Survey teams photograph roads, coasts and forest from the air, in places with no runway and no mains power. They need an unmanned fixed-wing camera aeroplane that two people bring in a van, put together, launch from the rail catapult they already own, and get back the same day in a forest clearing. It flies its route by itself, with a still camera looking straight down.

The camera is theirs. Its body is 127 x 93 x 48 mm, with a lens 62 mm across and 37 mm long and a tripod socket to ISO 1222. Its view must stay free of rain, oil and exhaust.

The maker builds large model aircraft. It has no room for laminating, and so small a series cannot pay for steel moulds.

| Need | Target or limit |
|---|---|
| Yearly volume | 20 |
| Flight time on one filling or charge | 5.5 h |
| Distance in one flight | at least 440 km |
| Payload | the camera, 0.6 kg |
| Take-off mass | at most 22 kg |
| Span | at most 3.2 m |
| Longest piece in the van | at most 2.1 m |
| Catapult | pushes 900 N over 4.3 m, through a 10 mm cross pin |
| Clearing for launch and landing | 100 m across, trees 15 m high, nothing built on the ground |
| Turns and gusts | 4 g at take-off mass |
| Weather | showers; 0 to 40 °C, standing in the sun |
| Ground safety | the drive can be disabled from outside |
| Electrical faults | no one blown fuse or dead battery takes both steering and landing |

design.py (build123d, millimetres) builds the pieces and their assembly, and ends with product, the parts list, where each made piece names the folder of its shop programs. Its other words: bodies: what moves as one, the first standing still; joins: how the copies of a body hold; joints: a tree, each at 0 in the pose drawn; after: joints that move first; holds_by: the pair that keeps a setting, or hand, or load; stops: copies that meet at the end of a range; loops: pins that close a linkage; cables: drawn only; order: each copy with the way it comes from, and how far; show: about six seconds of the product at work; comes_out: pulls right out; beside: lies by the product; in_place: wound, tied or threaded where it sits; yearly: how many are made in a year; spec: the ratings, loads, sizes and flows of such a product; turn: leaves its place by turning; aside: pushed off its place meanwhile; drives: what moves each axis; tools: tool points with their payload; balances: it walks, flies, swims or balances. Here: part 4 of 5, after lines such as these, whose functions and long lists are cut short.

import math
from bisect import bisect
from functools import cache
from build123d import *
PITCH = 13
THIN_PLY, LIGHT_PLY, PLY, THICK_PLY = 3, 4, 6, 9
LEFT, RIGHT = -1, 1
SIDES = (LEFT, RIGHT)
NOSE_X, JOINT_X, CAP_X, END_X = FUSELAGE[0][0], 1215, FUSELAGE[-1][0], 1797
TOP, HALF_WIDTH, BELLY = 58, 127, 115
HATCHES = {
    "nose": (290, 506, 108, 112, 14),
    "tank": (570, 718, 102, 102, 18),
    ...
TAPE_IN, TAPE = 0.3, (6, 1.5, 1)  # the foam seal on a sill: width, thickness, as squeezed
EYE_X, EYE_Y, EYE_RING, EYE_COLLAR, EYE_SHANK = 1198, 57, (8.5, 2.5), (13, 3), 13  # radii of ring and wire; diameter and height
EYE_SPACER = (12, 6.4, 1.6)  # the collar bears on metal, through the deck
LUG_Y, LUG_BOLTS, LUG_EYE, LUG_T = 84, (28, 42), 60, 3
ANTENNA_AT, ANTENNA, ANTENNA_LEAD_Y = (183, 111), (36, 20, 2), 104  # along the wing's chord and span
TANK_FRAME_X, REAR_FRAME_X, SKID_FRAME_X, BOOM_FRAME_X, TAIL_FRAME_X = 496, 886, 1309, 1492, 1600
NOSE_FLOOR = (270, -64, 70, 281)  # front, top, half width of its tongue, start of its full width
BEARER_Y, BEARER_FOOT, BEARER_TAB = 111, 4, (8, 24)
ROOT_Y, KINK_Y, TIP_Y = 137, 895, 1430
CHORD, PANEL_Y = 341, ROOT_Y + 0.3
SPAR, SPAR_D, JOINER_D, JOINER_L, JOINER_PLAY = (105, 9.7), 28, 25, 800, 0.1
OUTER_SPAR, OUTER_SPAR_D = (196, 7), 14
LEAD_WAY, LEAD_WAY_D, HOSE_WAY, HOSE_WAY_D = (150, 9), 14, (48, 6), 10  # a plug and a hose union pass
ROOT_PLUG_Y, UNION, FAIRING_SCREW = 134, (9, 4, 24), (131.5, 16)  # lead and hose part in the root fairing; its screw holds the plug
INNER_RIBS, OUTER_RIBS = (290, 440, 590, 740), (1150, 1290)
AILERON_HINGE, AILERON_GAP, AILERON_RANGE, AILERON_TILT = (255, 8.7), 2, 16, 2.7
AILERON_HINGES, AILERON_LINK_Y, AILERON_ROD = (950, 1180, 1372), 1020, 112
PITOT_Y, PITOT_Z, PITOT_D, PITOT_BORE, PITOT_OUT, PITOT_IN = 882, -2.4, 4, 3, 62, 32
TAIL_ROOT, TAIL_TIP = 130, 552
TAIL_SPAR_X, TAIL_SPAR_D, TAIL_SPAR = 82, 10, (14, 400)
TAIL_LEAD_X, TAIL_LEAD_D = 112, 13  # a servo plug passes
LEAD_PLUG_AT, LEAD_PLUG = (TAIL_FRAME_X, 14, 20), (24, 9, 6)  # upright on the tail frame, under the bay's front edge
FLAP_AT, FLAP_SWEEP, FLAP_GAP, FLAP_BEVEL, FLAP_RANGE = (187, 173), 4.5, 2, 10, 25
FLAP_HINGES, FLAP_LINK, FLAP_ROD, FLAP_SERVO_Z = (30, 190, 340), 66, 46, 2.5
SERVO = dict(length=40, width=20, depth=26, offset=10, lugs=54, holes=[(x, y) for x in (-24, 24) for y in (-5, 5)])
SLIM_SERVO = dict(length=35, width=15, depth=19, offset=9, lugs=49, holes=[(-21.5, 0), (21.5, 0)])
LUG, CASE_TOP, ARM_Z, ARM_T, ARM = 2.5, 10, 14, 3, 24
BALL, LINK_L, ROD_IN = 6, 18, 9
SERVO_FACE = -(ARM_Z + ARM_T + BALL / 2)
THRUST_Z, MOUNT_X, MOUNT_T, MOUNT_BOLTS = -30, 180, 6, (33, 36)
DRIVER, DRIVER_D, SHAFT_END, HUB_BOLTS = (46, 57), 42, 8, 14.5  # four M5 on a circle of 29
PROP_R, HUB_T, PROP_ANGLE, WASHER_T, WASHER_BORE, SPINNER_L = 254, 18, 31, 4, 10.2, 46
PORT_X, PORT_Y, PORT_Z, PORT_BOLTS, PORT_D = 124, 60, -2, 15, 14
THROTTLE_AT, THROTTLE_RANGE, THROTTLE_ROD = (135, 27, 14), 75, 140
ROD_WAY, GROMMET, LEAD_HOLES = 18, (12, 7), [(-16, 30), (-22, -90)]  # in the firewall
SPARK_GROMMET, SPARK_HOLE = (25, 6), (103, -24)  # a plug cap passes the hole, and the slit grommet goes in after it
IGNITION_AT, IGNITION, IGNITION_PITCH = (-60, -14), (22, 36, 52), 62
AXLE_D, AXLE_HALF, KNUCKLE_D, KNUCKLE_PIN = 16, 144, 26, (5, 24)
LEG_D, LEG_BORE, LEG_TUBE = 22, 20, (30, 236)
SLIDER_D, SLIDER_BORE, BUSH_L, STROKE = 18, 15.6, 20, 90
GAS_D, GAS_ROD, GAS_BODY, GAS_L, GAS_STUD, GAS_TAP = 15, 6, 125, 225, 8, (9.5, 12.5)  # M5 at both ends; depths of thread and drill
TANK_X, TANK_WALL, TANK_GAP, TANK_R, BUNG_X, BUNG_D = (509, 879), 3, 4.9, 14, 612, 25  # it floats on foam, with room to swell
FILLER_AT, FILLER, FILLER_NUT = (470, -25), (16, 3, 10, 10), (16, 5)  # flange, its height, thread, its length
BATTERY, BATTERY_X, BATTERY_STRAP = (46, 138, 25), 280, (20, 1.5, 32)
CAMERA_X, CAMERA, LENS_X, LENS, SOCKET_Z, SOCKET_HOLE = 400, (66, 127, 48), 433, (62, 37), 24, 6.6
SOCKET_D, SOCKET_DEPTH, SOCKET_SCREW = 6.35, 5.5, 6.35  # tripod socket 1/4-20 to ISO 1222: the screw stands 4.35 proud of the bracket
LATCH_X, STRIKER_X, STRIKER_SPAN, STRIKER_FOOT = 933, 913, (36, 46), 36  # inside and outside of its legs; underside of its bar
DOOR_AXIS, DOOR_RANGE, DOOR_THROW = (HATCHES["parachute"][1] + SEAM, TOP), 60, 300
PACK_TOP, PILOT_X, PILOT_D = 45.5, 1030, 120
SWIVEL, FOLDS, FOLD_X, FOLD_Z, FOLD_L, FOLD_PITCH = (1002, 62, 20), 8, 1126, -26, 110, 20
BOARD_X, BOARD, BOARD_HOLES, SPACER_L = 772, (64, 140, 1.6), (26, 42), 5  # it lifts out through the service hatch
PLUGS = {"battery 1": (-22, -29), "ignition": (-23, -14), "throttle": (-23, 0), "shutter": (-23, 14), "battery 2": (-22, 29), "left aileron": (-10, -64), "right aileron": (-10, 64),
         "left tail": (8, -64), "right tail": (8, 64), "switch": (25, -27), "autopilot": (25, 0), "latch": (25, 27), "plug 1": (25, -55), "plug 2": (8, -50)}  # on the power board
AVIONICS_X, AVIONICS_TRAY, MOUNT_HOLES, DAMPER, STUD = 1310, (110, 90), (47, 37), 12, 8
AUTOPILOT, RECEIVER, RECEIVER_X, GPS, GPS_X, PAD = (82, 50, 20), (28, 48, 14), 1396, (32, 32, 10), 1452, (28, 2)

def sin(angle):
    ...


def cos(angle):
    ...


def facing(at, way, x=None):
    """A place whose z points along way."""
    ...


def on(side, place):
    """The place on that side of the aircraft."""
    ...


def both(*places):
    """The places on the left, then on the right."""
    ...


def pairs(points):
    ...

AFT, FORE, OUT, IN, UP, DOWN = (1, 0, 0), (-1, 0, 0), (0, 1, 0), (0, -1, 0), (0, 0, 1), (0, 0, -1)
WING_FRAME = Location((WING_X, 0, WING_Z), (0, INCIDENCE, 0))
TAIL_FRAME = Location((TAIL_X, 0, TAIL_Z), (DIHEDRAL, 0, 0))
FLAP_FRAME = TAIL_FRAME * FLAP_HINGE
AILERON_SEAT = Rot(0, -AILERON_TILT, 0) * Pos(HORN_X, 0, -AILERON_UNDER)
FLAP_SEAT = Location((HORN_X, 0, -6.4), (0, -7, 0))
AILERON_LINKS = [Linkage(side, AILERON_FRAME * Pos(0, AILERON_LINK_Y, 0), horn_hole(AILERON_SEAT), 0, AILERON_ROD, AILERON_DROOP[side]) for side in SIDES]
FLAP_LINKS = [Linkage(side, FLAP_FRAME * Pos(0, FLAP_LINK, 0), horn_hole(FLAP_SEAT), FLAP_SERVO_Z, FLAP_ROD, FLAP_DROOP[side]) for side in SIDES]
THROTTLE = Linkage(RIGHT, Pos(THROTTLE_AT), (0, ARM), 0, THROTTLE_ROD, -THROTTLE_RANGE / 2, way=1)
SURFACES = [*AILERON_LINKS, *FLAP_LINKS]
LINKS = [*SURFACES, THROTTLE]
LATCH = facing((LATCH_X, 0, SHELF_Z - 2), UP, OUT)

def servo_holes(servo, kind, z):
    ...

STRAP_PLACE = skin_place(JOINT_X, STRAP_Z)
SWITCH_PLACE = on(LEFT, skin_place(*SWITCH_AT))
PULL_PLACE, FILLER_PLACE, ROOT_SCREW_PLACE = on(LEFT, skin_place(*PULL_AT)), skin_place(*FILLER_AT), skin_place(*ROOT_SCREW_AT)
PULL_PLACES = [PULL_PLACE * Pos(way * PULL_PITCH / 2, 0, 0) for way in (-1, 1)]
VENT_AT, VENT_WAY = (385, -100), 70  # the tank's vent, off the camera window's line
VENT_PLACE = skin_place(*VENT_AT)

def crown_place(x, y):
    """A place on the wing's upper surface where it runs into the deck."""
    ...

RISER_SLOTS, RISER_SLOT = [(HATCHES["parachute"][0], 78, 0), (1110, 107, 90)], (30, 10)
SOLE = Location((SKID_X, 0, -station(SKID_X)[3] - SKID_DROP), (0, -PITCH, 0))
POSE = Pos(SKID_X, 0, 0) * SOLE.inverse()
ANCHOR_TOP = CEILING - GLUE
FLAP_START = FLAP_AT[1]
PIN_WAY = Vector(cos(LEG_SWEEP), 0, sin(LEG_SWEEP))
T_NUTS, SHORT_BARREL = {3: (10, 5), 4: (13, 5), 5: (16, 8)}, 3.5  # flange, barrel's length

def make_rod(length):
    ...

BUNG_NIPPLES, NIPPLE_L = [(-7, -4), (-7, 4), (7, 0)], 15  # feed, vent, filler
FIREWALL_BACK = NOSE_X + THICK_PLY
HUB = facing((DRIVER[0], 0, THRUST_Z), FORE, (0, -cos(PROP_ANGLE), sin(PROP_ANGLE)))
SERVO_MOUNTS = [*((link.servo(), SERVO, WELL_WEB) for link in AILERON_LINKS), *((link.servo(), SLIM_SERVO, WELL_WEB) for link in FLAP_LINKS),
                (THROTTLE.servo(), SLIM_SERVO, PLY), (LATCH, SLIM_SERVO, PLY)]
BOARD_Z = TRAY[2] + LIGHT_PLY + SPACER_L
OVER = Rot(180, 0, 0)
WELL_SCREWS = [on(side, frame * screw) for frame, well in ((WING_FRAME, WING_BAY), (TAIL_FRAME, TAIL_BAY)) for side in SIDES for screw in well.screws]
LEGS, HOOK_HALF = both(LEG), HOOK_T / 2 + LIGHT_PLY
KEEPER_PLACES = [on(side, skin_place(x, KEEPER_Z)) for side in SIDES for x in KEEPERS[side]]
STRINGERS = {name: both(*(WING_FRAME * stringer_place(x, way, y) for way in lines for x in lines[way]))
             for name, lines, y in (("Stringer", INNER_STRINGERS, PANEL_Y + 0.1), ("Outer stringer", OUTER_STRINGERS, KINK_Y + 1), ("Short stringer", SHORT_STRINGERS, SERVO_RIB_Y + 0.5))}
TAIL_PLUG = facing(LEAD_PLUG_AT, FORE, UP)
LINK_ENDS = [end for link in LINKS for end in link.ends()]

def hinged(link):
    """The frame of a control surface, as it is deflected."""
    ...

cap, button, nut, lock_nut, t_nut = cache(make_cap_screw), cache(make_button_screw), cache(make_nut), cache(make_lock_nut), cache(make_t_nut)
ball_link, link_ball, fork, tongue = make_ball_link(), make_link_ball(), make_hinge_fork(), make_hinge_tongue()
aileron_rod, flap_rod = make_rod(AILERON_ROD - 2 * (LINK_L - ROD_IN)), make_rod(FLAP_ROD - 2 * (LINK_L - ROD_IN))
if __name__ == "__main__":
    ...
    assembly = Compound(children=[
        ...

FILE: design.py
        *[p * OVER * lock_nut(2.5) for place, kind, ply in SERVO_MOUNTS for p in servo_holes(place, kind, -ply)],  # Servo nut
        *[k.pushrod() * aileron_rod for k in AILERON_LINKS],  # Aileron rod
        *[k.pushrod() * flap_rod for k in FLAP_LINKS],  # Flap rod
        THROTTLE.pushrod() * make_rod(THROTTLE_ROD - 2 * (LINK_L - ROD_IN)),  # Throttle rod-1
        *[p * ball_link for p in LINK_ENDS[:-1]],  # Ball link
        LINK_ENDS[-1] * ball_link,  # Metal ball link-1
        *[p * facing((LINK_L, 0, 0), AFT, OUT) * nut(3) for p in LINK_ENDS],  # Rod nut
        *[p * link_ball for p in LINK_ENDS],  # Link ball
        *[p * cap(3, 10) for p in (*(k.ends(BALL / 2)[0] for k in LINKS), THROTTLE.ends(BALL / 2)[1])],  # Arm screw
        *[k.ends(BALL / 2)[1] * cap(3, 14) for k in SURFACES],  # Horn screw
        *[k.nut() * lock_nut(3) for k in SURFACES],  # Horn nut
    ])
    assembly.location = POSE


# ---------------------------------------------------------------- The product

BLUE = "#c5dde9 paint"
LEFT_RIGHT = ("left", "right")


def point(at):
    """A point of the aircraft, or a place's origin, as it stands on the floor."""
    return [round(v, 3) for v in (POSE * (at if isinstance(at, Location) else Pos(at))).position]


def direction(way):
    """A direction of the aircraft, or a place's z, as it stands on the floor."""
    way = Plane(way).z_dir if isinstance(way, Location) else Vector(way).normalized()
    return [round(v, 6) for v in way.rotate(Axis.Y, PITCH)]


def copies(name, count, first=1):
    return [f"{name}-{k}" for k in range(first, first + count)]


def sided(name, k, count=1):
    """The left (k = 0) or right (1) copies of a piece that each side has count of."""
    return copies(name, count, k * count + 1)


def handed(name, k):
    """The left (k = 0) or right (1) one of two mirrored pieces."""
    return f"{name}-1" if k else f"Left {name.lower()}-1"


def made(material, finish, *names, **more):
    return {name: {"folder": name.lower().replace(" ", "_"), "material": material, "finish": finish, **more} for name in names}


def bought(name, finish, material, grams, **more):
    return {"bought": name, "finish": finish, "material": material, "grams": grams, **more}


def standard(size, *names):
    return {name: {"bought": size} for name in names}


def thread(d, pitch, start, end, male=False):
    return {"male": male, "d": d, "pitch": pitch, "from": list(start), "to": list(end)}


def t_nut_of(d, pitch, grams, short=False):
    length = SHORT_BARREL if short else T_NUTS[d][1]
    return bought(f"T-nut M{d} x {length}", "zinc steel", "steel", grams, threads=[thread(d, pitch, (0, 0, 1), (0, 0, -length))])


def carbon(d, bore, length):
    return bought(f"carbon tube {d} x {bore} x {round(length)}", "#1c1c1e plastic", "carbon fibre", round(math.pi / 4 * (d * d - bore * bore) * length * 0.00155))


def foam_tape(name):
    front, rear, a, b, _ = HATCHES[name]
    return bought(f"soft self-adhesive polyurethane foam tape {TAPE[0]} x {TAPE[1]}, 4 kPa", "black foam", "foam", round(2 * (rear - front + a + b) * TAPE[0] * TAPE[1] * 0.0001, 1))


def joined(how, first, *others):
    return [[first, other, how] for other in others]


def put(names, way, travel=40):
    return {"put": [names] if isinstance(names, str) else names, "from": direction(way), "travel": travel}


def move(way, length):
    return [round(length * v, 3) for v in direction(way)]


def group(name, first, *steps):
    return {"group": name, "steps": [{"put": [first] if isinstance(first, str) else first}, *steps]}


def hinge(name, parent, place, side=RIGHT, **more):
    return {"name": name, "type": "hinge", "on": parent, "moves": name, "at": point(place), "axis": [side * v for v in direction(place)], **more}


def cable(d, finish, *points, ends_on="frame"):
    """A cable on a smooth line through the points."""
    points = [Vector(p) for p in points]
    legs = [(b - a).normalized() for a, b in zip(points, points[1:])]
    ways = [legs[0], *(a + b for a, b in zip(legs, legs[1:])), legs[-1]]
    bodies = ["frame"] * (len(points) - 1) + [ends_on]
    return {"d": d, "finish": finish, "through": [[body, point(p), direction(way)] for body, p, way in zip(bodies, points, ways)]}


def plug(name, toward):
    """The first points of a lead that leaves the power board, forward (-1) or aft (1)."""
    x, y = BOARD_X + PLUGS[name][0], PLUGS[name][1]
    return [(x, y, BOARD_Z + 8), (x, y, BOARD_Z + 16), (x + 14 * toward, y, BOARD_Z + 28)]


def to_nose(name, y):
    """Forward over the tank, under the joiner and through the tank frame."""
    return [*plug(name, -1), (692, y, 15), (660, y, 9), (570, y, 10), (TANK_FRAME_X, y, 14)]


def to_boom(name, side, z):
    """Aft over the lock pin, beside the parachute and through the joint frames."""
    return [*plug(name, 1), (825, side * 62, 36), (REAR_FRAME_X, side * 84, max(z, 0) + 6), (960, side * 102, z), (1140, side * 100, z), (JOINT_X - 12, side * 78, z - 4), (JOINT_X + 12, side * 74, z - 4)]


def in_frame(side, frame, *points):
    return [on(side, frame * Pos(p)).position for p in points]


ENGINE = "two-stroke petrol motor, boxer twin 50 cm3 3.5 kW, with carburettor and Hall sensor"
WING_SERVO, SMALL_SERVO = "digital servo 40 x 20, 7.4 V 1.2 N m, metal gears 300:1", "digital servo 35 x 15, 7.4 V 0.8 N m, metal gears 280:1"
ARM_THREAD = [thread(3, 0.5, (ARM, 0, ARM_Z + ARM_T), (ARM, 0, ARM_Z))]
LINK_THREAD = [thread(3, 0.5, (LINK_L, 0, 0), (LINK_L - ROD_IN - 2, 0, 0))]
AXES = [f"{side} {surface}" for surface in ("aileron", "tail flap") for side in LEFT_RIGHT] + ["throttle"]
SERVOS = [(f"{kind} servo-{n}", f"{kind} servo arm-{n}") for kind, count in (("Wing", 2), ("Slim", 4)) for n in range(1, count + 1)]
SERVO_SCREWS = [*copies("Servo screw", 12), *copies("Long servo screw", 4)]
SERVO_BOLTS = [(4, 1), (4, 5), (2, 9), (2, 11), (2, 13), (2, 15)]  # how many, and the first
RODS = [*copies("Aileron rod", 2), *copies("Flap rod", 2), "Throttle rod-1"]
BALL_LINKS = [*copies("Ball link", 9), "Metal ball link-1"]  # nylon, but metal beside the silencer
PANELS = [handed(name, k) for name in ("Aileron", "Tail flap") for k in (0, 1)]
WEBS = [handed("Aileron spar", 0), handed("Aileron spar", 1), *copies("Flap spar", 2)]
WING_RIBS = [[*sided("End rib", k, 2), *sided("Wing rib", k, 4), *(f"{name} rib-{k + 1}" for name in ("Servo", "Middle", "Outer", "Tip"))] for k in (0, 1)]
TAIL_RIBS = [[f"Tail {name} rib-{k + 1}" for name in ("root", "flap", "outer", "tip")] for k in (0, 1)]
GAS_SPRING = "gas spring 15 x 6, stroke 90, 400 N, oil-damped, M5 ends"
SILLS = {"Nose sill-1": (["Nose seal-1"], copies("Hatch insert", 4)), "Middle sill-1": (["Tank seal-1", "Service seal-1"], copies("Hatch insert", 8, 5)),
         "Parachute sill-1": (["Parachute seal-1"], []), "Avionics sill-1": (["Avionics seal-1"], copies("Hatch insert", 4, 13))}
DECK_SILLS, STRIKER_INSERTS = list(SILLS)[:3], copies("Hatch insert", 2, 17)


def stringers(name, k):
    """The left (k = 0) or right (1) stringers of a kind: copy and place."""
    count = len(STRINGERS[name]) // 2
    return list(zip(sided(name, k, count), STRINGERS[name][k * count:]))


def link_joins(k):
    return [*joined("glue", PANELS[k], f"Horn-{k + 1}", *sided("Hinge tongue", k, 3)),
            *joined("glue", WEBS[k], *sided("Hinge fork", k, 3), *sided("Hinge block", k, 3)),
            *([block, fork, "glue"] for block, fork in zip(sided("Hinge block", k, 3), sided("Hinge fork", k, 3)))]


def wing_joins(k):
    ribs, n, web = WING_RIBS[k], k + 1, handed("Aileron spar", k)
    return [*joined("glue", handed("Wing top", k), handed("Wing bottom", k), *ribs), *joined("glue", handed("Wing bottom", k), *ribs),
            *joined("glue", f"Main spar-{n}", *ribs[:6], f"Spar plug-{n}"), *joined("glue", f"Outer spar-{n}", *ribs[:9]),
            *joined("glue", web, ribs[1], *ribs[6:], handed("Wing top", k), handed("Wing bottom", k)), [ribs[0], f"Lock block-{n}", "glue"],
            *joined("glue", handed("Wing servo frame", k), handed("Wing bottom", k), ribs[6]),
            *(join for kind, rib_name in (("Stringer", ribs[2]), ("Outer stringer", ribs[7]), ("Short stringer", ribs[7])) for name, place in stringers(kind, k)
              for join in joined("glue", name, rib_name, handed("Wing top" if Plane(place).x_dir.Z < 0 else "Wing bottom", k))),
            *joined("glue", f"Nose dowel-{n}", ribs[0], *ribs[2:6], handed("Wing top", k), handed("Wing bottom", k)),
            *joined("glue", f"Outer nose dowel-{n}", handed("Wing top", k), handed("Wing bottom", k))]


def tail_joins(k):
    ribs, n = TAIL_RIBS[k], k + 1
    return [*joined("glue", handed("Tail top", k), handed("Tail bottom", k), *ribs), *joined("glue", handed("Tail bottom", k), *ribs),
            *joined("glue", f"Tail spar-{n}", *ribs[:3]), *joined("glue", f"Tail pin-{n}", *ribs[:2]),
            *joined("glue", f"Flap spar-{n}", *ribs[2:], handed("Tail top", k), handed("Tail bottom", k)),
            *joined("glue", handed("Tail servo frame", k), handed("Tail bottom", k), f"Flap spar-{n}"),
            *joined("glue", f"Tail nose dowel-{n}", handed("Tail top", k), handed("Tail bottom", k))]


def leg_joins(k):
    n = k + 1
    return [*joined("press", f"Knuckle pin-{n}", f"Leg knuckle-{n}", "Leg axle-1"), *joined("glue", f"Leg-{n}", *sided("Leg bush", k, 2)),
            [f"Leg slider-{n}", f"Leg plug-{n}", "glue"], [f"Leg slider-{n}", f"Foot-{n}", "press"]]


def silencer_joins(k):
    pipes = [f"Inlet pipe-{k + 1}", *sided("Guide tube", k, 2)]
    return [*joined("weld", f"Silencer can-{k + 1}", *sided("Silencer cap", k, 2), f"Outlet pipe-{k + 1}", *pipes), *joined("weld", f"Silencer flange-{k + 1}", *pipes)]


def servo_steps(k, way=None):
    """A servo goes into its plate and is bolted there."""
    out, (count, first) = SERVO_MOUNTS[k][0], SERVO_BOLTS[k]
    return [put(list(SERVOS[k]), way or out), put(SERVO_SCREWS[first - 1:][:count], out, 15), put(copies("Servo nut", count, first), out * OVER, 8)]


def closing_steps(surface, k, servo, up):
    """The lower skin goes on with its frame, then the upper one; the servo follows on its cover, from outside."""
    name = f"{LEFT_RIGHT[k]} {surface.lower()}"
    return [group(f"{name} bottom", handed(f"{surface} bottom", k), put(handed(f"{surface} servo frame", k), up)), put(f"@{name} bottom", up * OVER, 60), put(handed(f"{surface} top", k), up, 60),
            group(f"{name} servo", handed(f"{surface} servo cover", k), *servo_steps(servo, up)), put(f"@{name} servo", up * OVER, 60),
            *(put(f"Cover screw-{n + 1}", WELL_SCREWS[n], 15) for n in range(4 * servo, 4 * servo + 4))]


def web_steps(k, aft):
    """The spar ahead of a control surface gets its hinge blocks and goes onto the ribs."""
    return [group(f"{AXES[k]} spar", WEBS[k], put(sided("Hinge block", k, 3), aft * OVER, 15)), put(f"@{AXES[k]} spar", aft, 100)]


def rod_group(k):
    ends = [(2 * k + 1, LINKS[k].pushrod()), (2 * k + 2, LINKS[k].pushrod() * OVER)]
    return group(f"{AXES[k]} rod", RODS[k], *(step for n, out in ends for step in (put(f"Rod nut-{n}", out, 15), put([BALL_LINKS[n - 1], f"Link ball-{n}"], out, 15))))


def surface_steps(k):
    """A control surface gets its horn and hinges, is hung, and is linked to its servo."""
    link, out = LINKS[k], LINKS[k].servo()
    seat = AILERON_SEAT if k < 2 else FLAP_SEAT
    aft = on(link.side, hinged(link) * Rot(0, -AILERON_TILT * (k < 2), 0) * facing((0, 0, 0), FORE))
    return [group(AXES[k], PANELS[k], put(f"Horn-{k + 1}", on(link.side, hinged(link) * seat * OVER), 12),
                  *(put([fork, tongue], aft, 20) for fork, tongue in zip(sided("Hinge fork", k, 3), sided("Hinge tongue", k, 3)))),
            put(f"@{AXES[k]}", link.place((0, 0, 0), AFT, None), 100), rod_group(k), put(f"@{AXES[k]} rod", out, 20),
            put([f"Arm screw-{k + 1}", f"Horn screw-{k + 1}"], out, 15), put(f"Horn nut-{k + 1}", link.nut(), 8)]


def wing_group(k):
    ribs, n, side = WING_RIBS[k], k + 1, SIDES[k]
    out, up, aft = (0, side, 0), WING_FRAME, WING_FRAME * facing((0, 0, 0), AFT)
    return group(f"{LEFT_RIGHT[k]} wing", f"Main spar-{n}", put(f"Spar plug-{n}", out, 520), put(ribs[0], (0, -side, 0)), put(f"Lock block-{n}", out),
                 *(put(name, out, 650) for name in (*ribs[2:6], ribs[1])), put(f"Outer spar-{n}", out, 800),
                 put(ribs[6], out, 350), put(ribs[7], out, 200), put(ribs[8], out),
                 *web_steps(k, aft), put(ribs[9], out), *(put(name, -Plane(place).x_dir, 15) for kind in STRINGERS for name, place in stringers(kind, k)),
                 put([f"Nose dowel-{n}", f"Outer nose dowel-{n}"], aft * OVER, 20), *([put("Pitot block-1", aft * OVER), put("Pitot tube-1", aft * OVER, 60)] if side == LEFT else []),
                 *closing_steps("Wing", k, k, up), *surface_steps(k))


def tail_group(k):
    ribs, n, side = TAIL_RIBS[k], k + 1, SIDES[k]
    out, up, aft = (on(side, place) for place in (TAIL_FRAME * facing((0, 0, 0), OUT), TAIL_FRAME, FLAP_FRAME * facing((0, 0, 0), AFT)))
    return group(f"{LEFT_RIGHT[k]} tail", f"Tail spar-{n}", put(ribs[0], out, 300), put(ribs[1], out, 260), put(f"Tail pin-{n}", out * OVER, 60), put(ribs[2], out),
                 *web_steps(k + 2, aft), put(ribs[3], out), put(f"Tail nose dowel-{n}", FORE, 20), *closing_steps("Tail", k, k + 2, up), *surface_steps(k + 2))


def silencer_group(k):
    return group(f"{LEFT_RIGHT[k]} silencer", f"Silencer can-{k + 1}", put(f"Outlet pipe-{k + 1}", UP), put(f"Inlet pipe-{k + 1}", DOWN), put(sided("Guide tube", k, 2), UP, 60),
                 put(f"Silencer flange-{k + 1}", DOWN), put(f"Silencer cap-{2 * k + 1}", FORE), put(f"Silencer cap-{2 * k + 2}", AFT))


def leg_group(k):
    n, down = k + 1, LEGS[k]
    return group(f"{LEFT_RIGHT[k]} leg", f"Leg knuckle-{n}", put([f"Gas spring-{n}", f"Gas spring rod-{n}"], down, 15),
                 group(f"{LEFT_RIGHT[k]} leg tube", f"Leg-{n}", *(put(name, down, 100) for name in sided("Leg bush", k, 2))), put(f"@{LEFT_RIGHT[k]} leg tube", down, 280),
                 put(f"Leg screw-{n}", PIN_WAY, 15), put(f"Leg plug-{n}", down, 15), put(f"Leg slider-{n}", down, 210), put(f"Foot-{n}", down))


def sill_steps(name):
    """A sill gets its inserts and seals, and is bonded in from below."""
    seals, inserts = SILLS[name]
    label = name.lower().removesuffix("-1")
    return [group(label, name, *([put(inserts, UP, 10)] if inserts else []), put(seals, UP, 10)), put(f"@{label}", DOWN, 80)]


def surface_body(k):
    return [PANELS[k], *sided("Hinge tongue", k, 3), f"Horn-{k + 1}", f"Horn screw-{k + 1}", f"Horn nut-{k + 1}"] if k < 4 else ["Throttle lever-1", "Arm screw-6"]


def travel(k):
    reach = (AILERON_RANGE, AILERON_RANGE, FLAP_RANGE, FLAP_RANGE, THROTTLE_RANGE / 2)[k]
    return [-reach - LINKS[k].turn, reach - LINKS[k].turn]


def controls(roll=0, pitch=0, yaw=0):
    """The four surfaces for those commands; a surface that goes down is positive."""
    return {name: angle - link.turn for name, link, angle in zip(AXES, SURFACES, (roll, -roll, -pitch + yaw, -pitch - yaw))}


SERVO_RATINGS = [(torque, link.horn.length / ARM) for torque, link in zip((1.2, 1.2, 0.8, 0.8, 0.8), LINKS)]  # stall torque, and horn to arm
SERVO_SPEED, SERVO_LEAD = 520, 4  # degrees a second; three cores in a sleeve
CORD, LEAD, HOSE, AIR = "#2f4a38 rubber", "black rubber", "#d9c23a rubber", "#dfe6e8 rubber"
KNOT, REAR_KNOT, EYE_Z = (514, -60, TOP + 4), (1196, 105, 43), ANCHOR_TOP + EYE_SPACER[2] + EYE_COLLAR[1] + EYE_RING[0]
RISER_FOLDS = [(FOLD_X - k * FOLD_PITCH - back, (-1) ** k * y, FOLD_Z) for k in range(FOLDS)
               for back, y in ((0, FOLD_L / 2), (0, -FOLD_L / 2), (FOLD_PITCH / 2, -(FOLD_L + FOLD_PITCH) / 2))][:-1]
DOOR, DOOR_WAY = facing((DOOR_AXIS[0], 0, DOOR_AXIS[1]), OUT), (-cos(DOOR_RANGE), 0, sin(DOOR_RANGE))

product = {
    "name": "Fixed-wing camera drone",
    "yearly": 20,
    "pieces": {
        **made("ABS", BLUE, "Hull", "Deck", "Nose hatch", "Tank hatch", "Service hatch", "Parachute hatch", "Avionics hatch", "Bay cover", "Keel strip", "Boom top",
               "Wing top", "Wing bottom", "Left wing top", "Left wing bottom", "Tail top", "Tail bottom", "Left tail top", "Left tail bottom"),
        **made("ABS", BLUE, "Boom belly", inside="#4a3524 paint"),
        **made("ABS", "white plastic", "Parachute liner"),
        **made("PA12", BLUE, "Tail cap", "Root fairing", "Left root fairing", "Skid", "Tail stub", "Left tail stub", "Tail flap", "Left tail flap",
               "Wing servo cover", "Left wing servo cover", "Tail servo cover", "Left tail servo cover"),
        **made("PA12", "#e8641e paint", "Chafe pad"),
        **made("PA12", "black plastic", "Switch bezel", "Plug bezel", "Window seat", "Tail cradle", "Wing servo frame", "Left wing servo frame", "Tail servo frame", "Left tail servo frame",
               "Nose sill", "Middle sill", "Parachute sill", "Avionics sill", "Striker"),
        **made("plywood", "plywood", "Tank frame", "Rear frame", "Joint frame", "Skid frame", "Boom frame", "Tail frame", "Wing bearer", "Nose floor", "Parachute floor", "Avionics floor",
               "Avionics tray", "Board tray", "Latch shelf", "Throttle plate", "Hook keel", "Seam rail", "Boom rail", "Bay cleat", "End rib", "Wing rib", "Servo rib", "Middle rib",
               "Outer rib", "Spar plug", "Tail root rib", "Tail flap rib", "Hatch tongue", "Tail outer rib", "Aileron spar", "Left aileron spar", "Flap spar",
               "Nose longeron", "Rear longeron", "Hinge block", "Pitot block"),
        **made("plywood", BLUE, "Firewall", "Tip rib", "Tail tip rib"),
        **made("spruce", BLUE, "Aileron", "Left aileron"),
        **made("spruce", "spruce", "Stringer", "Outer stringer", "Short stringer", "Nose dowel", "Outer nose dowel", "Tail nose dowel"),
        **made("aluminium 6061-T6", "aluminium", "Anchor block", "Leg block", "Standoff", "Propeller washer", "Spinner", "Lock pin", "Lock block", "Tail pin", "Horn", "Launch hook", "Leg plug"),
        **made("aluminium 6061-T6", "#cbbfa8 paint", "Silencer can", "Silencer cap", "Outlet pipe", "Inlet pipe", "Guide tube", "Silencer flange"),
        **made("aluminium 6061-T6", "#9db4b8 paint", "Joint strap"),
        **made("aluminium 7075-T6", BLUE, "Leg", "Leg knuckle"),
        **made("aluminium 7075-T6", "aluminium", "Leg axle", "Leg slider"),
        **made("aluminium 5052-H32", "aluminium", "Camera bracket", "Window ring"),
        **made("stainless steel 304", "stainless steel", "Bridle lug", "Pitot tube"),
        **made("aluminium 1050-H14", "aluminium", "Exhaust gasket"),
        **made("rubber NBR", "black rubber", "Window gasket"),
        **made("foam", "black foam", "Pad", "Tank saddle", "Tank end pad", "Tank top pad", "Skid pad"),  # closed-cell polyethylene
        **made("HDPE", "#e9e6d8 plastic", "Tank"),
        **made("FR4", "green", "Power board"),
        "Engine": bought(ENGINE, "#2b2d31 paint", "aluminium", 1550, threads=[
            thread(4, 0.7, (x, y, PORT_Z - THRUST_Z), (x, y, PORT_Z - THRUST_Z - 13)) for x, y in pairs([(PORT_X - MOUNT_X + way * PORT_BOLTS, PORT_Y) for way in (-1, 1)])]),
        "Crankshaft": bought(ENGINE, "steel", "steel", 200, threads=[thread(10, 1.5, (0, 0, DRIVER[0] - SHAFT_END), (0, 0, HUB_T), male=True), *(
            thread(5, 0.8, (x, y, 0), (x, y, DRIVER[0] - DRIVER[1])) for x, y in ((HUB_BOLTS, 0), (0, HUB_BOLTS), (-HUB_BOLTS, 0), (0, -HUB_BOLTS)))]),
        "Throttle lever": bought(ENGINE, "brass", "brass", 10, threads=ARM_THREAD),
        "Ignition": bought("twin-cylinder capacitor-discharge ignition 7.4 V 0.8 A", "#b9bcc0 paint", "aluminium", 160),
        "Propeller": bought("beech propeller 20 x 10", "#8f8286 paint", "beech", 90),
        "Wing servo": bought(WING_SERVO, "black plastic", "plastic", 54),
        "Wing servo arm": bought(WING_SERVO, "#b3262a paint", "aluminium", 6, threads=ARM_THREAD),
        "Slim servo": bought(SMALL_SERVO, "black plastic", "plastic", 32),
        "Slim servo arm": bought(SMALL_SERVO, "#b3262a paint", "aluminium", 6, threads=ARM_THREAD),
        "Ball link": bought("ball link M3", "black plastic", "PA6", 0.6, threads=LINK_THREAD),
        "Metal ball link": bought("ball link M3", "#26282b paint", "aluminium", 1.2, threads=LINK_THREAD),
        "Link ball": bought("ball link M3", "brass", "brass", 1),
        "Hinge fork": bought("pinned point hinge 4 mm", "#3a3d40 plastic", "PA6", 0.4),
        "Hinge tongue": bought("pinned point hinge 4 mm", "#3a3d40 plastic", "PA6", 0.3),
        "Gas spring": bought(GAS_SPRING, "black paint", "steel", 60, threads=[thread(5, 0.8, (0, 0, 0), (0, 0, -GAS_STUD), male=True)]),
        "Gas spring rod": bought(GAS_SPRING, "steel", "steel", 30, threads=[thread(5, 0.8, (0, 0, GAS_L), (0, 0, GAS_L + GAS_STUD), male=True)]),
        "Leg bush": bought(f"self-lubricating plain bush {SLIDER_D} x {LEG_BORE} x {BUSH_L}, PTFE-filled polyamide, dry friction 0.15 at most", "#55585c plastic", "PA6", 1.5),
        "Knuckle pin": bought(f"hardened dowel pin ISO 8734 {KNUCKLE_PIN[0]} m6 x {KNUCKLE_PIN[1]}", "steel", "steel", 3.7),
        **{f"{name.capitalize()} seal": foam_tape(name) for name in HATCHES},
        "Keeper": bought("self-adhesive hook-and-loop patch 45 x 30", "#9a6f52 fabric", "fabric", 1),
        "Port cap": bought("blanking cap for a 14 mm hole", "#e8641e plastic", "LDPE", 0.6),
        "Joiner": carbon(JOINER_D, JOINER_D - 4, JOINER_L),  # of a telescoping range, whose bores are 0.1 over their nominal size
        "Centre sleeve": carbon(SPAR_D, JOINER_D, 2 * BEARER_Y + 18),
        "Main spar": carbon(SPAR_D, JOINER_D, KINK_Y - PANEL_Y),
        "Outer spar": carbon(OUTER_SPAR_D, OUTER_SPAR_D - 2, OUTER_RIBS[1] + THIN_PLY - PANEL_Y),
        "Tail spar": carbon(TAIL_SPAR_D, TAIL_SPAR_D - 2, TAIL_SPAR[1] - TAIL_SPAR[0]),
        "Battery": bought("lithium-polymer battery 7.4 V 5300 mAh with protection board and thermistor", "#2b4fa0 plastic", "plastic", 280),
        "Battery strap": bought("hook-and-loop strap 20 x 300", "black fabric", "fabric", 6),
        "Camera": bought("full-frame mirrorless camera with 35 mm lens and its own cell", "black plastic", "plastic", 600, threads=[thread(SOCKET_D, 1.27, (0, 0, SOCKET_Z), (SOCKET_DEPTH, 0, SOCKET_Z))]),
        "Camera screw": bought("socket screw 1/4-20 x 1/4", "stainless steel", "stainless steel", 4, threads=[thread(SOCKET_D, 1.27, (0, 0, 0), (0, 0, -SOCKET_SCREW), male=True)]),
        "Window": bought("optical window 66 x 2", "clear", "glass", 17),
        "Autopilot": bought("autopilot 5 V 0.3 A with gyros, barometer and airspeed sensor", "#33363b plastic", "plastic", 60),
        "Radio receiver": bought("radio receiver 5 V 0.05 A", "black plastic", "plastic", 16),
        "Satellite receiver": bought("satellite receiver with compass 5 V 0.05 A", "#d8d2bd plastic", "plastic", 18),
        # Four of them carry 90 g at 30 Hz, well under the engine's 75 to 125
        "Damper": bought("silicone gel mount 12 x 12, 0.8 N/mm, M3 studs", "#c9ccd0 rubber", "steel and silicone", 3, threads=[thread(3, 0.5, (0, 0, 0), (0, 0, -STUD), male=True), thread(3, 0.5, (0, 0, DAMPER), (0, 0, DAMPER + STUD), male=True)]),
        "Board spacer": bought("nylon spacer 6 x 3.2 x 5", "white plastic", "PA6", 0.2),
        "Parachute": bought("annular nylon parachute 2.9 m, drag coefficient 2.2, with slider, lines and swivel, packed", "#efe6d6 fabric", "fabric", 560),
        "Pilot chute": bought("spring-loaded pilot chute 0.45 m, 25 N, packed", "#efe6d6 fabric", "fabric", 45),
        "Tank bung": bought("expanding petrol tank bung 25 with three barbed nipples and felt pickup", "black rubber", "rubber NBR", 30),
        "Filler valve": bought("self-closing petrol filling valve, M10 x 0.75, barbed nipple", "aluminium", "aluminium", 8, threads=[thread(FILLER[2], 0.75, (0, 0, 0), (0, 0, -FILLER[3]), male=True)]),
        "Hose union": bought("push-in union for 6 mm hose", "black plastic", "PA6", 3),
        "Lead plug": bought("three-pin locking plug and socket, 2.54 pitch, 4 A", "black plastic", "PA6", 2),
        "Battery socket": bought("flanged two-pin battery socket 30 A with bridged plug", "black plastic", "PA6", 4),
        "Battery plug": bought("flanged two-pin battery socket 30 A with bridged plug", "#b3262a plastic", "PA6", 5),
        "Grommet": bought("rubber grommet 12 x 7 for a 9 mm wall", "black rubber", "rubber NBR", 1.3),
        "Spark grommet": bought("slit rubber grommet 25 x 6 for a 9 mm wall", "black rubber", "rubber NBR", 6),
        "Vent grommet": bought("rubber grommet 12 x 7 for a 1.5 mm wall", "black rubber", "rubber NBR", 0.6),
        "Antenna": bought("satellite patch antenna 36 x 20 with coaxial lead", "#9a6f52 plastic", "ceramic", 5),
        "Foot": bought("rubber ferrule 18", "black rubber", "rubber", 8),
        "Bridle eye": bought("collar eye bolt M6 x 13", "stainless steel", "stainless steel", 14, threads=[thread(6, 1, (0, 0, 0), (0, 0, -EYE_SHANK), male=True)]),
        "Hatch nut": t_nut_of(3, 0.5, 1), "Joint nut": t_nut_of(4, 0.7, 2), "Engine nut": t_nut_of(5, 0.8, 3),
        "Bracket nut": t_nut_of(3, 0.5, 1, short=True), "Board nut": t_nut_of(3, 0.5, 1, short=True),
        **{name: bought("wide washer M4, 12 x 1", "zinc steel", "steel", 0.8) for name in ("Joint washer", "Lug washer")},
        **{name: bought("wide washer M5, 15 x 1.2", "zinc steel", "steel", 1.5) for name in ("Leg washer", "Hook washer")},
        "Hub washer": bought("pair of serrated conical spring washers M5", "blackened steel", "spring steel", 1.2),
        "Silencer washer": bought("pair of serrated conical spring washers M4", "stainless steel", "stainless steel", 0.7),
        **standard("SWITCH rocker", "Ignition switch"),
        **standard(f"ROD M3x{AILERON_ROD - 2 * (LINK_L - ROD_IN)}", "Aileron rod"),
        **standard(f"ROD M3x{FLAP_ROD - 2 * (LINK_L - ROD_IN)}", "Flap rod"),
        **standard(f"ROD M3x{THROTTLE_ROD - 2 * (LINK_L - ROD_IN)}", "Throttle rod"),
        # Through screws have nylon-insert nuts; those in T-nuts and tapped holes are set in medium threadlocker. Four bolts hold the propeller; a set screw locks the spinner.
        **standard("ISO4762 M2.5x10", "Servo screw"), **standard("ISO4762 M2.5x12", "Long servo screw"), **standard("ISO4762 M3x10", "Arm screw"), **standard("ISO4762 M3x14", "Horn screw"),
        **standard("ISO4762 M4x16", "Joint bolt"), **standard("ISO4762 M4x20", "Anchor bolt"), **standard("ISO4762 M4x70", "Silencer screw"), **standard("ISO4762 M5x20", "Leg bolt"),
        **standard("ISO4762 M5x25", "Hook bolt"), **standard("ISO4762 M5x35", "Hub bolt"), **standard("ISO4762 M5x50", "Axle bolt"), **standard("ISO4762 M5x70", "Engine bolt"),
        **standard("ISO7380 M3x6", "Hatch screw", "Striker screw"), **standard("ISO7380 M3x8", "Strap screw", "Bracket screw"), **standard("ISO7380 M3x10", "Bay screw"),
        **standard("ISO7380 M3x12", "Board screw"), **standard("ISO7380 M4x8", "Leg screw"), **standard("ISO4026 M4x12", "Spinner screw"), **standard("INSERT M3x5", "Hatch insert"),
        **standard("ISO7380 M3x14", "Tail screw"), **standard("ISO7380 M3x16", "Ignition screw"), **standard("ISO7380 M4x16", "Wing screw"), **standard("ISO7380 M4x20", "Lug screw"),
        **standard("TAPPING 2.2x6.5", "Ring screw"), **standard("TAPPING 2.2x9.5", "Cover screw"), **standard("TAPPING 2.9x9.5", "Root screw"), **standard("TAPPING 2.9x16", "Fairing screw"),
        **standard("ISO7089 M3", "Strap washer", "Ignition washer"), **standard("ISO7089 M6", "Eye spacer"), **standard("ISO2338 6x16", "Joint dowel"),
        **standard("ISO10511 M2.5", "Servo nut"), **standard("ISO10511 M4", "Lug nut"), **standard("ISO7040 M5", "Hook nut"), **standard("ISO4035 M10x0.75", "Filler nut"),
        **standard("ISO10511 M3", "Strap nut", "Ignition nut", "Damper nut", "Horn nut"), **standard("ISO4032 M3", "Rod nut"),
    },
    "bodies": {
        "frame": ["Hull-1"],
        "propeller": ["Crankshaft-1", "Propeller-1", "Propeller washer-1", *copies("Hub washer", 4), *copies("Hub bolt", 4), "Spinner-1", "Spinner screw-1"],
        **{name: [*surface_body(k), f"Link ball-{2 * k + 2}"] for k, name in enumerate(AXES)},
        **{f"{name} servo": [SERVOS[k][1], f"Link ball-{2 * k + 1}", f"Arm screw-{k + 1}"] for k, name in enumerate(AXES)},
        **{f"{name} rod": [RODS[k], *BALL_LINKS[2 * k:2 * k + 2], *sided("Rod nut", k, 2)] for k, name in enumerate(AXES)},
        "parachute latch": [SERVOS[5][1]],
        "parachute hatch": ["Parachute hatch-1", "Hatch tongue-1", "Pilot chute-1", "Striker-1", *STRIKER_INSERTS, *copies("Striker screw", 2)],
        **{f"{side} leg": [f"{name}-{k + 1}" for name in ("Leg slider", "Leg plug", "Gas spring rod", "Foot")] for k, side in enumerate(LEFT_RIGHT)},
    },
    "joins": [
        *joined("glue", "Hull-1", "Deck-1", "Firewall-1", "Tank frame-1", "Rear frame-1", "Joint frame-1", "Nose floor-1", "Window seat-1", "Keel strip-1", "Plug bezel-1",
                *copies("Tank saddle", 6), *copies("Seam rail", 2), *copies("Hook keel", 2)),
        *joined("glue", "Deck-1", "Firewall-1", "Tank frame-1", "Rear frame-1", "Joint frame-1", *DECK_SILLS, "Left root fairing-1", "Root fairing-1", "Switch bezel-1",
                *copies("Antenna", 2), *copies("Seam rail", 2), *copies("Keeper", len(KEEPER_PLACES))),
        *(join for name, (seals, inserts) in SILLS.items() for join in (*joined("glue", name, *seals), *joined("press", name, *inserts))), *joined("press", "Striker-1", *STRIKER_INSERTS),
        *(join for name in copies("Seam rail", 2) for join in joined("glue", name, "Tank frame-1", "Rear frame-1", "Joint frame-1")),
        *(join for name in copies("Boom rail", 2) for join in joined("glue", name, "Boom belly-1", "Boom top-1", "Joint frame-2", "Boom frame-1", "Tail frame-1")),
        *(join for name in copies("Hook keel", 2) for join in joined("glue", name, "Nose floor-1", "Firewall-1")),
        ["Tank frame-1", "Tank end pad-1", "glue"], ["Rear frame-1", "Tank end pad-2", "glue"], *(join for k in (0, 1) for join in joined("glue", f"Wing bearer-{k + 1}", *sided("Tank top pad", k, 2))),
        *joined("glue", "Tank frame-1", *copies("Wing bearer", 2), "Nose floor-1"),
        *joined("glue", "Rear frame-1", *copies("Wing bearer", 2), "Parachute floor-1", "Latch shelf-1"),
        *joined("glue", "Parachute floor-1", "Joint frame-1", "Parachute liner-1"),
        *(join for name in copies("Wing bearer", 2) for join in joined("glue", name, "Board tray-1", "Centre sleeve-1", "Lock pin-1")),
        ["Firewall-1", "Throttle plate-1", "glue"], *joined("glue", "Joint frame-1", *copies("Anchor block", 2), *copies("Joint dowel", 2)),
        *(join for name in copies("Nose longeron", 2) for join in joined("glue", name, "Deck-1", "Firewall-1", "Tank frame-1")),
        *(join for name in copies("Rear longeron", 2) for join in joined("glue", name, "Deck-1", "Rear frame-1", "Joint frame-1")),
        *joined("glue", "Parachute hatch-1", "Hatch tongue-1", "Pilot chute-1"), ["Skid-1", "Skid pad-1", "glue"], ["Left root fairing-1", "Hose union-1", "glue"],
        *joined("glue", "Boom belly-1", "Boom top-1", "Joint frame-2", "Skid frame-1", "Boom frame-1", "Tail frame-1", "Tail cap-1", "Skid-1"),

        *joined("glue", "Boom top-1", "Joint frame-2", "Boom frame-1", "Tail frame-1", "Tail cap-1", "Avionics sill-1", *copies("Bay cleat", 2), "Left tail stub-1", "Tail stub-1", "Chafe pad-1"),
        *joined("glue", "Avionics floor-1", "Joint frame-2", "Skid frame-1", "Boom frame-1", "Pad-3", "Pad-4"), *joined("glue", "Tail frame-1", "Tail cradle-1", *copies("Lead plug", 2)),
        *joined("glue", "Avionics tray-1", "Pad-1", "Pad-2"), *joined("glue", "Autopilot-1", "Pad-1", "Pad-2"), ["Radio receiver-1", "Pad-3", "glue"], ["Satellite receiver-1", "Pad-4", "glue"],
        # T-nuts are driven in and hold by their prongs, not by a fit
        *([f"Bay cleat-{n}", f"Hatch nut-{n}", "press"] for n in (1, 2)),
        *joined("press", "Joint frame-1", *copies("Joint nut", 2)), *joined("press", "Firewall-1", *copies("Engine nut", 4)),
        *joined("press", "Nose floor-1", *copies("Bracket nut", 2)), *joined("press", "Board tray-1", *copies("Board nut", 4)),
        ["Tank bung-1", "Tank-1", "press"], ["Switch bezel-1", "Ignition switch-1", "snap"], *joined("glue", "Plug bezel-1", *copies("Battery socket", 2)), *([f"Battery socket-{n}", f"Battery plug-{n}", "snap"] for n in (1, 2)), ["Boom top-1", "Port cap-1", "snap"],
        *(join for name in copies("Battery strap", 2) for join in joined("tie", name, "Nose floor-1", *copies("Battery", 2))),
        ["Parachute-1", "Parachute liner-1", "rests"], *joined("glue", "Pitot block-1", "End rib-2", "Pitot tube-1"),
        *(join for k in (0, 1) for join in (*wing_joins(k), *tail_joins(k), *silencer_joins(k), *leg_joins(k))),
        *(join for k in range(4) for join in link_joins(k)),
    ],
    "joints": [
        hinge("propeller", "frame", HUB),
        *(joint for k, (name, link) in enumerate(zip(AXES, LINKS)) for joint in (
            hinge(name, "frame", link.place((0, 0, 0)), link.side, range=travel(k)),
            hinge(f"{name} servo", "frame", link.servo(), link.side),
            hinge(f"{name} rod", f"{name} servo", link.ends()[0], link.side))),
        hinge("parachute latch", "frame", LATCH, range=[0, 90]),
        {**hinge("parachute hatch", "frame", DOOR), "type": "turn-slide", "axis": direction(DOOR_WAY), "about": direction(DOOR), "range": {"turn": [0, DOOR_RANGE], "slide": [0, DOOR_THROW]},
         "comes_out": True, "after": {"parachute latch": 90, "parachute hatch.turn": DOOR_RANGE}, "holds_by": ["Striker-1", SERVOS[5][1]]},
        *({"name": f"{side} leg", "type": "slide", "on": "frame", "moves": f"{side} leg", "at": point(LEGS[k] * Pos(0, 0, LEG_TUBE[1])), "axis": direction(LEGS[k] * OVER), "range": [0, STROKE],
           "holds_by": [f"Gas spring-{k + 1}", f"Gas spring rod-{k + 1}"]} for k, side in enumerate(LEFT_RIGHT)),
    ],
    "loops": [{"between": [f"{name} rod", name], "at": point(link.ends()[1]), "axis": direction(link.ends()[1])} for name, link in zip(AXES, LINKS)],
    "stops": [{"joint": "parachute hatch.turn", "at": 0, "between": ["Parachute hatch-1", "Parachute sill-1"]},
              *({"joint": f"{side} leg", "at": at, "between": [f"{name}-{k + 1}" for name in names]} for k, side in enumerate(LEFT_RIGHT)
                for at, names in ((0, ("Gas spring rod", "Gas spring")), (STROKE, ("Leg slider", "Leg knuckle"))))],
    "drives": [
        {"joint": "propeller", "by": ["Engine-1", "Crankshaft-1"], "rated": 3.5, "peak": 4.5, "speed": 7500 * 6, "brake": False},
        *({"joint": name, "by": list(SERVOS[k]), "rated": round(torque * ratio / 2, 2), "peak": round(torque * ratio * 0.95, 2), "speed": round(SERVO_SPEED / ratio), "brake": False}
          for k, (name, (torque, ratio)) in enumerate(zip(AXES, SERVO_RATINGS))),
        {"joint": "parachute latch", "by": list(SERVOS[5]), "rated": 0.4, "peak": 0.8, "speed": SERVO_SPEED, "brake": False},
    ],
    "tools": [{"on": "Camera bracket-1", "at": point((LENS_X, 0, NOSE_FLOOR[1])), "payload_kg": 0.6}],
    "balances": True,
    "beside": ["Bay cover-1"],
    # Rails. Each pack passes its own 10 A fuse on the board, then its own pull-out plug in the left flank, and comes back to the diodes; a break there costs that pack alone.
    #   Servo rail, 7.4 V, 0.5 A in cruise, 3 A with all servos running, 9.5 A for a moment if all stall: both packs through diodes, then a 3 A fuse for each servo.
    #   Ignition rail, 7.4 V 0.8 A: from the servo rail through a 2 A fuse, the outside ignition switch and the board's cut-off transistor.
    #   Latch rail, 7.4 V 1.5 A, and logic rail, 5 V 0.4 A from the board's regulator: each from both packs, through diodes, a fuse and a reservoir of its own.
    # Ailerons (2.5 A stalled), tail flaps, throttle and latch (1.5 A): each servo has its own driver and potentiometer, and a twisted three-core 22 AWG lead to its plug on the board;
    #   the aileron leads and the pitot hose part in the root fairings, the tail leads in the tail bay. The latch servo is set to open when its pulses fail in flight.
    # Autopilot: the loom brings 5 V and takes back six servo pulses, the ignition enable and the shutter; both receivers and the pitot hose go into it,
    #   and the two antennas on the wing roots into the satellite receiver. Their leads are coaxial: core and screen, like the cores of every lead, are one line here
    # Engine: the Hall sensor and two spark leads go to the ignition box. Stop: the outside switch, or the enable going low, cuts the ignition. Camera: its own cell, and the shutter lead.
    "cables": [
        *(cable(4, "red rubber", *to_nose(f"battery {k + 1}", side * 48), (420, side * 84, 2), (x + 24, side * 98, -30), (x, side * 84, -50), (x, side * BATTERY[1] / 2, -50))
          for k, (side, x) in enumerate(zip(SIDES, (BATTERY_X + BATTERY[0] / 2, BATTERY_X + 1.5 * BATTERY[0])))),
        cable(2.5, "red rubber", *to_nose("ignition", -30), (330, -52, 10), (280, -56, 8), (FIREWALL_BACK + IGNITION[0], -56, 8)),
        cable(SERVO_LEAD, LEAD, *to_nose("throttle", 24), (380, 12, 14), (325, -5, 14), (301, -5, 14)),
        cable(2.5, LEAD, *to_nose("shutter", 34), (460, 70, 4), (432, 84, -16), (430, 74, -30), (430, CAMERA[1] / 2, -30)),
        cable(5, LEAD, (261, -60, -20), (276, -60, -20), (291, -66, -21), (297, -82, -22), (291, -97, -23), (276, -SPARK_HOLE[0], SPARK_HOLE[1]), (NOSE_X, -SPARK_HOLE[0], SPARK_HOLE[1]), (185, -112, -25), (145, -124, THRUST_Z), (127, -124, THRUST_Z)),
        cable(5, LEAD, (261, -48, -22), (280, -42, -22), (297, -10, -22), (299, 70, -22), (290, 95, -23), (268, *SPARK_HOLE), (NOSE_X, *SPARK_HOLE), (185, 112, -25), (155, 124, THRUST_Z), (137, 124, THRUST_Z)),
        cable(2.5, LEAD, (70, 0, -49), (90, -3, -60), (170, -16, -82), (NOSE_X - 8, *LEAD_HOLES[1]), (FIREWALL_BACK - 2, *LEAD_HOLES[1]), (247, -23, -78), (247, -30, -56), (250, -48, -42), (250, -54, -30)),
        *(cable(SERVO_LEAD, LEAD, *plug(f"{name} aileron", -1)[:2], (748, side * 68, 44), (722, side * 76, 39), *in_frame(side, WING_FRAME, *((LEAD_WAY[0], y, LEAD_WAY[1]) for y in (98, ROOT_PLUG_Y - LEAD_PLUG[0] / 2))))
          for name, side in zip(LEFT_RIGHT, SIDES)),
        *(cable(SERVO_LEAD, LEAD, *in_frame(side, WING_FRAME * Pos(LEAD_WAY[0], 0, LEAD_WAY[1]), (0, ROOT_PLUG_Y + LEAD_PLUG[0] / 2, 0), (0, 158, 0), (26, 186, -2), (-18, 228, 0), (0, 270, 0),
                                            *((0, y, 0) for y in (INNER_RIBS[0], 500, KINK_Y, AILERON_LINK_Y + SERVO_FACE - SERVO["depth"])))) for side in SIDES),
        *(cable(SERVO_LEAD, LEAD, *to_boom(f"{name} tail", side, 2), (1380, side * 66, 2), (BOOM_FRAME_X, side * 40, 0), (1560, side * 20, -16),
                *in_frame(side, TAIL_PLUG, (-24, 0, 8), (-LEAD_PLUG[0] / 2, 0, 3))) for name, side in zip(LEFT_RIGHT, SIDES)),
        *(cable(SERVO_LEAD, LEAD, *in_frame(side, TAIL_PLUG, (LEAD_PLUG[0] / 2, 0, 3), (16, 0, 2)), (1614, side * 14, 47), (1660, side * 12, 36), (1676, side * 10, 14), (1658, side * 12, 4),
                *in_frame(side, TAIL_FRAME, (TAIL_LEAD_X, 36, 0), (TAIL_LEAD_X, 50, 0), (TAIL_LEAD_X, TAIL_ROOT, 0), (TAIL_LEAD_X, FLAP_START + 4, 0), (TAIL_LEAD_X + 8, 197, 2)))
          for side in SIDES),
        cable(SERVO_LEAD, LEAD, *plug("latch", 1), (835, 22, 34), (REAR_FRAME_X, 6, 5), (918, -9, -2), (LATCH_X, -9, 5), (LATCH_X, -9, LATCH.position.Z - SLIM_SERVO["depth"])),
        cable(2.5, "red rubber", *to_boom("switch", LEFT, 9)[:6], (1120, -100, 10), (1160, -88, 10), *in_frame(RIGHT, SWITCH_PLACE, (0, 0, -26), (0, 0, -15.6))),
        cable(4, "red rubber", *plug("plug 1", 1), (842, -58, 32), (REAR_FRAME_X, -66, 8), (915, -76, -4), (960, -96, -24), (1025, -96, -44), (1081, -82, -46), *in_frame(RIGHT, PULL_PLACES[0], (-3, 0, -26), (0, 0, -15.5))),
        cable(4, "red rubber", *plug("plug 2", 1), (842, -50, 32), (REAR_FRAME_X, -58, 8), (915, -66, -8), (960, -88, -30), (1025, -86, -54), (1090, -76, -56), (1111, -80, -50), *in_frame(RIGHT, PULL_PLACES[1], (-3, 0, -26), (0, 0, -15.5))),
        cable(6, "#23305c fabric", *to_boom("autopilot", RIGHT, -10), (1244, 34, -12), (1256, 12, -11), (AVIONICS_X - AUTOPILOT[0] / 2, 10, -11)),
        cable(2.5, LEAD, (AVIONICS_X + AUTOPILOT[0] / 2, 8, -10), (1368, 8, -14), (RECEIVER_X - RECEIVER[0] / 2, 8, -26)),
        cable(2.5, LEAD, (AVIONICS_X + AUTOPILOT[0] / 2, -8, -8), (1375, -8, -8), (1415, -6, -15), (GPS_X - GPS[0] / 2, 0, -30)),
        *(cable(1.5, LEAD, *in_frame(side, crown_place(ANTENNA_AT[0], ANTENNA_LEAD_Y), (0, 0, 0), (0, 0, -6), (8, -3, -13)), (811, side * 96, 37), (REAR_FRAME_X, side * 90, 11),
                *to_boom("autopilot", side, -18)[5:], (1390, side * 56, -20), (1428, side * 24, -28), (GPS_X - GPS[0] / 2, side * 10, -30)) for side in SIDES),
        cable(6, AIR, *in_frame(LEFT, WING_FRAME, (PITOT_IN, PITOT_Y, PITOT_Z), (PITOT_IN + 10, PITOT_Y - 4, 0), *((HOSE_WAY[0], y, HOSE_WAY[1]) for y in (850, *INNER_RIBS[::-1])),
                                (HOSE_WAY[0] + 24, 228, 8), *((HOSE_WAY[0], y, HOSE_WAY[1]) for y in (166, ROOT_PLUG_Y + UNION[2] / 2)))),
        cable(6, AIR, *in_frame(LEFT, WING_FRAME, *((HOSE_WAY[0], y, HOSE_WAY[1]) for y in (ROOT_PLUG_Y - UNION[2] / 2, 102))),
              (626, -80, 16), (660, -76, 9), (700, -82, 14), (772, -84, 17), (830, -84, 12), (REAR_FRAME_X, -78, 3), *to_boom("switch", LEFT, -10)[5:], (1244, -34, -12), (1256, -12, -11), (AVIONICS_X - AUTOPILOT[0] / 2, -10, -11)),
        # Fuel: feed, pickup, vent and filler, each wired onto its barb
        cable(6, HOSE, (BUNG_X - 7, -4, 15), (BUNG_X - 8, -4, 22), (575, -10, 36), (TANK_FRAME_X, -16, 26), (320, -16, 31), (NOSE_X, -16, 30), (185, -9, 26), (159, -8, 26)),
        cable(6, HOSE, (BUNG_X - 7, -4, -15), (BUNG_X - 4, -4, -40), (700, 0, -90), (TANK_X[1] - 40, 0, -100)),
        cable(6, HOSE, (BUNG_X - 7, 4, 15), (BUNG_X - 8, 5, 22), (575, 30, 36), (TANK_FRAME_X, 66, 25), (410, 76, 16), (VENT_AT[0], VENT_WAY, -30), (VENT_AT[0], VENT_WAY, -68),
              *in_frame(RIGHT, VENT_PLACE, (0, 0, -12), (0, 0, 6))),
        cable(6, HOSE, (BUNG_X + 7, 0, 15), (BUNG_X + 8, 3, 24), (618, 26, 38), (580, 58, 34), (TANK_FRAME_X + PLY, 80, 18), (476, 78, 2), *in_frame(RIGHT, FILLER_PLACE, (0, 0, -40), (0, 0, -FILLER[3] - NIPPLE_L))),
        # The line by which the pilot chute draws out the parachute; it lies in folds on the pack
        cable(2, "white fabric", (1140, 0, PACK_TOP), *((1134 - 12 * k, 56 * (-1) ** k, PACK_TOP + 2) for k in range(4)), (PILOT_X + PILOT_D / 2, 0, PACK_TOP + 4), ends_on="parachute hatch"),
        # The bridle, of aramid cord, which bears the exhaust's heat. The two legs of each pair are equally long, and a riser leads from each knot to the swivel in the pack.
        cable(3, CORD, (NOSE_X - 1, -LUG_Y, LUG_EYE), (250, -98, 52), (286, -123, 22), (400, -130, 8), (486, -126, 22), (510, -100, 52), KNOT),
        cable(3, CORD, (NOSE_X - 1, LUG_Y, LUG_EYE), (290, 82, 59), (370, 76, TOP + 2), (450, 62, TOP + 2), (505, 14, TOP + 3), KNOT),
        cable(3, CORD, KNOT, (505, 0, 65), (510, 40, 62), (545, 72, 61), (590, 50, 61), (612, 0, 61), (585, -34, 61), (540, -28, 63), (530, 20, 66), (555, 84, 59), (640, 112, 58), (710, 98, 56), (760, 94, 55),
              (820, 94, 54.5), (862, 88, 58), (888, 79, 60), (RISER_SLOTS[0][0] + 8, RISER_SLOTS[0][1], 56), (924, 76, 48), (965, 70, 49), (990, 64, 45), SWIVEL),
        cable(3, CORD, (EYE_X, -EYE_Y, EYE_Z), (1206, -30, TOP + 4), (1222, 20, TOP + 2), (1227, 66, TOP + 2), (1222, 85, 56.5), (1212, 98, 49.5), REAR_KNOT),
        cable(3, CORD, (EYE_X, EYE_Y, EYE_Z), (1194, 26, TOP + 4), (1205, -2, TOP + 5), (1218, 22, TOP + 5), (1218, 66, TOP + 2), (1214, 83, 57.5), (1207, 96, 51), REAR_KNOT),
        cable(3, CORD, REAR_KNOT, (1160, 112, 33), (1124, 114, 33), (RISER_SLOTS[1][0], 104, 46), (RISER_SLOTS[1][0], 92, 49), (1104, 74, 45),
              (1108, 68, 20), (1122, 72, -10), *RISER_FOLDS, (992, 72, -10), SWIVEL),
    ],
    # Leads, hoses and cords are drawn in before each bay is closed; they have no steps of their own
    "order": [
        {"put": ["Hull-1"]}, put("Keel strip-1", DOWN), put("Vent grommet-1", VENT_PLACE, 15), put("Plug bezel-1", PULL_PLACE), put(copies("Battery socket", 2), PULL_PLACE), put(copies("Tank saddle", 6), UP, 130),
        put("Window seat-1", UP, 130), put("Window gasket-1", UP, 130), put("Window-1", UP, 130), put("Window gasket-2", UP, 130),
        put("Window ring-1", UP, 130), put(copies("Ring screw", 3), UP, 15),
        group("tank", "Tank-1", put("Tank bung-1", UP)),
        group("nose floor", "Nose floor-1", put(copies("Bracket nut", 2), DOWN, 10),
              group("camera", "Camera-1", put("Camera bracket-1", FORE), put("Camera screw-1", FORE, 15)), put("@camera", UP, 60),
              put(copies("Bracket screw", 2), UP, 15), put("Battery-1", UP), put("Battery-2", UP),
              {"put": copies("Battery strap", 2), "in_place": "tied"},
              group("hook", "Launch hook-1", put("Hook keel-1", IN), put("Hook keel-2", OUT), put(sided("Hook washer", 0, 2), IN, 10), put(copies("Hook bolt", 2), IN),
                    put(sided("Hook washer", 1, 2), OUT, 15), put(copies("Hook nut", 2), OUT, 15)), put("@hook", DOWN)),
        group("cage", "Board tray-1", put(copies("Board nut", 4), DOWN, 10), put("Wing bearer-1", IN), put("Wing bearer-2", OUT), put("Centre sleeve-1", OUT, 260), put(copies("Board spacer", 4), UP), put("Power board-1", UP, 60),
              put(copies("Board screw", 4), UP, 20), put("Tank frame-1", FORE), put("Rear frame-1", AFT),
              group("latch", "Latch shelf-1", *servo_steps(5)), put("@latch", AFT),
              put("Parachute floor-1", AFT), group("joint frame", "Joint frame-1", put(copies("Joint nut", 2), FORE, 12), put(copies("Anchor block", 2), FORE), put(copies("Joint dowel", 2), AFT)), put("@joint frame", AFT),
              put("Parachute liner-1", UP, 110), put([*copies("Tank end pad", 2), *copies("Tank top pad", 4)], DOWN, 130), put("@tank", DOWN, 130), put("@nose floor", FORE),
              put("Seam rail-1", IN), put("Seam rail-2", OUT)),
        put("@cage", UP, 200), put("Filler valve-1", FILLER_PLACE), put("Filler nut-1", FILLER_PLACE * OVER, 26),
        group("firewall", "Firewall-1", put(copies("Engine nut", 4), AFT, 15), put(copies("Grommet", 2), FORE, 15), group("throttle plate", "Throttle plate-1", *servo_steps(4)), put("@throttle plate", AFT)),
        put("@firewall", UP, 200), put(copies("Leg block", 2), UP, 140),
        put("Leg axle-1", OUT, 300), put(copies("Leg washer", 6), FORE), put([*copies("Leg bolt", 4), *copies("Axle bolt", 2)], FORE, 60),
        *(step for k, side in enumerate(SIDES) for step in (leg_group(k), put(f"@{LEFT_RIGHT[k]} leg", (0, side, 0)), put(f"Knuckle pin-{k + 1}", PIN_WAY))),
        put("Ignition-1", UP, 100), put(copies("Ignition washer", 2), FORE, 10), put(copies("Ignition screw", 2), FORE, 20), put(copies("Ignition nut", 2), AFT, 10), put(copies("Spark grommet", 2), FORE, 15),
        put(copies("Bridle lug", 2), FORE), put(copies("Lug screw", 4), FORE, 25), put(copies("Lug washer", 4), AFT, 10), put(copies("Lug nut", 4), AFT, 10),
        put(copies("Standoff", 4), FORE), put(["Engine-1", "Crankshaft-1", "Throttle lever-1"], FORE), put(copies("Engine bolt", 4), FORE, 80),
        rod_group(4), put("@throttle rod", FORE, 240), put(["Arm screw-5", "Arm screw-6"], OUT, 12),
        put(copies("Exhaust gasket", 2), UP), *(step for k in (0, 1) for step in (silencer_group(k), put(f"@{LEFT_RIGHT[k]} silencer", UP, 80))),
        put(copies("Silencer washer", 4), UP, 10), put(copies("Silencer screw", 4), UP, 80),
        group("boom", "Boom belly-1", put("Skid-1", DOWN), put("Skid pad-1", SOLE * OVER),
              group("avionics", "Avionics floor-1", put(copies("Damper", 4), UP), put(copies("Damper nut", 4), DOWN, 10), put("Avionics tray-1", UP), put(copies("Damper nut", 4, 5), UP, 10),
                    put(copies("Pad", 4), UP), put(["Autopilot-1", "Radio receiver-1", "Satellite receiver-1"], UP), put("Skid frame-1", DOWN), put("Joint frame-2", FORE), put("Boom frame-1", AFT),
                    put("Boom rail-1", IN), group("tail frame", "Tail frame-1", put("Tail cradle-1", AFT), put(copies("Lead plug", 2), FORE)), put("@tail frame", OUT), put("Boom rail-2", OUT)),
              put("@avionics", UP, 140)),
        put("@boom", AFT), put(sided("Joint washer", 0, 2), AFT), put(copies("Anchor bolt", 2), AFT), put(sided("Joint washer", 1, 2), AFT, 300), put(copies("Joint bolt", 2), AFT, 300),
        *(step for k, side in enumerate(SIDES) for step in (put(f"Joint strap-{k + 1}", on(side, STRAP_PLACE)), put(sided("Strap screw", k, 2), on(side, STRAP_PLACE), 15),
                                                            *(put(sided(name, k, 2), on(side, STRAP_PLACE * OVER), 8) for name in ("Strap washer", "Strap nut")))),
        group("deck", "Deck-1", *(step for name in DECK_SILLS for step in sill_steps(name)), put([*copies("Nose longeron", 2), *copies("Rear longeron", 2)], DOWN),
              *(put(f"Root screw-{k + 1}", place, 15) for k, place in enumerate(both(ROOT_SCREW_PLACE))), *(put(f"Keeper-{k + 1}", place, 15) for k, place in enumerate(KEEPER_PLACES)),
              put(copies("Antenna", 2), UP), put("Switch bezel-1", SWITCH_PLACE)),
        put("@deck", UP, 100), put("Ignition switch-1", SWITCH_PLACE), put(copies("Eye spacer", 2), UP, 10), put(copies("Bridle eye", 2), UP, 20),
        put("Left root fairing-1", IN), put("Root fairing-1", OUT), put(["Lead plug-3", "Hose union-1"], IN), put("Lead plug-4", OUT), put(copies("Fairing screw", 2), WING_FRAME, 25),
        put("Lock pin-1", OUT, 360), put("Joiner-1", OUT, 600),
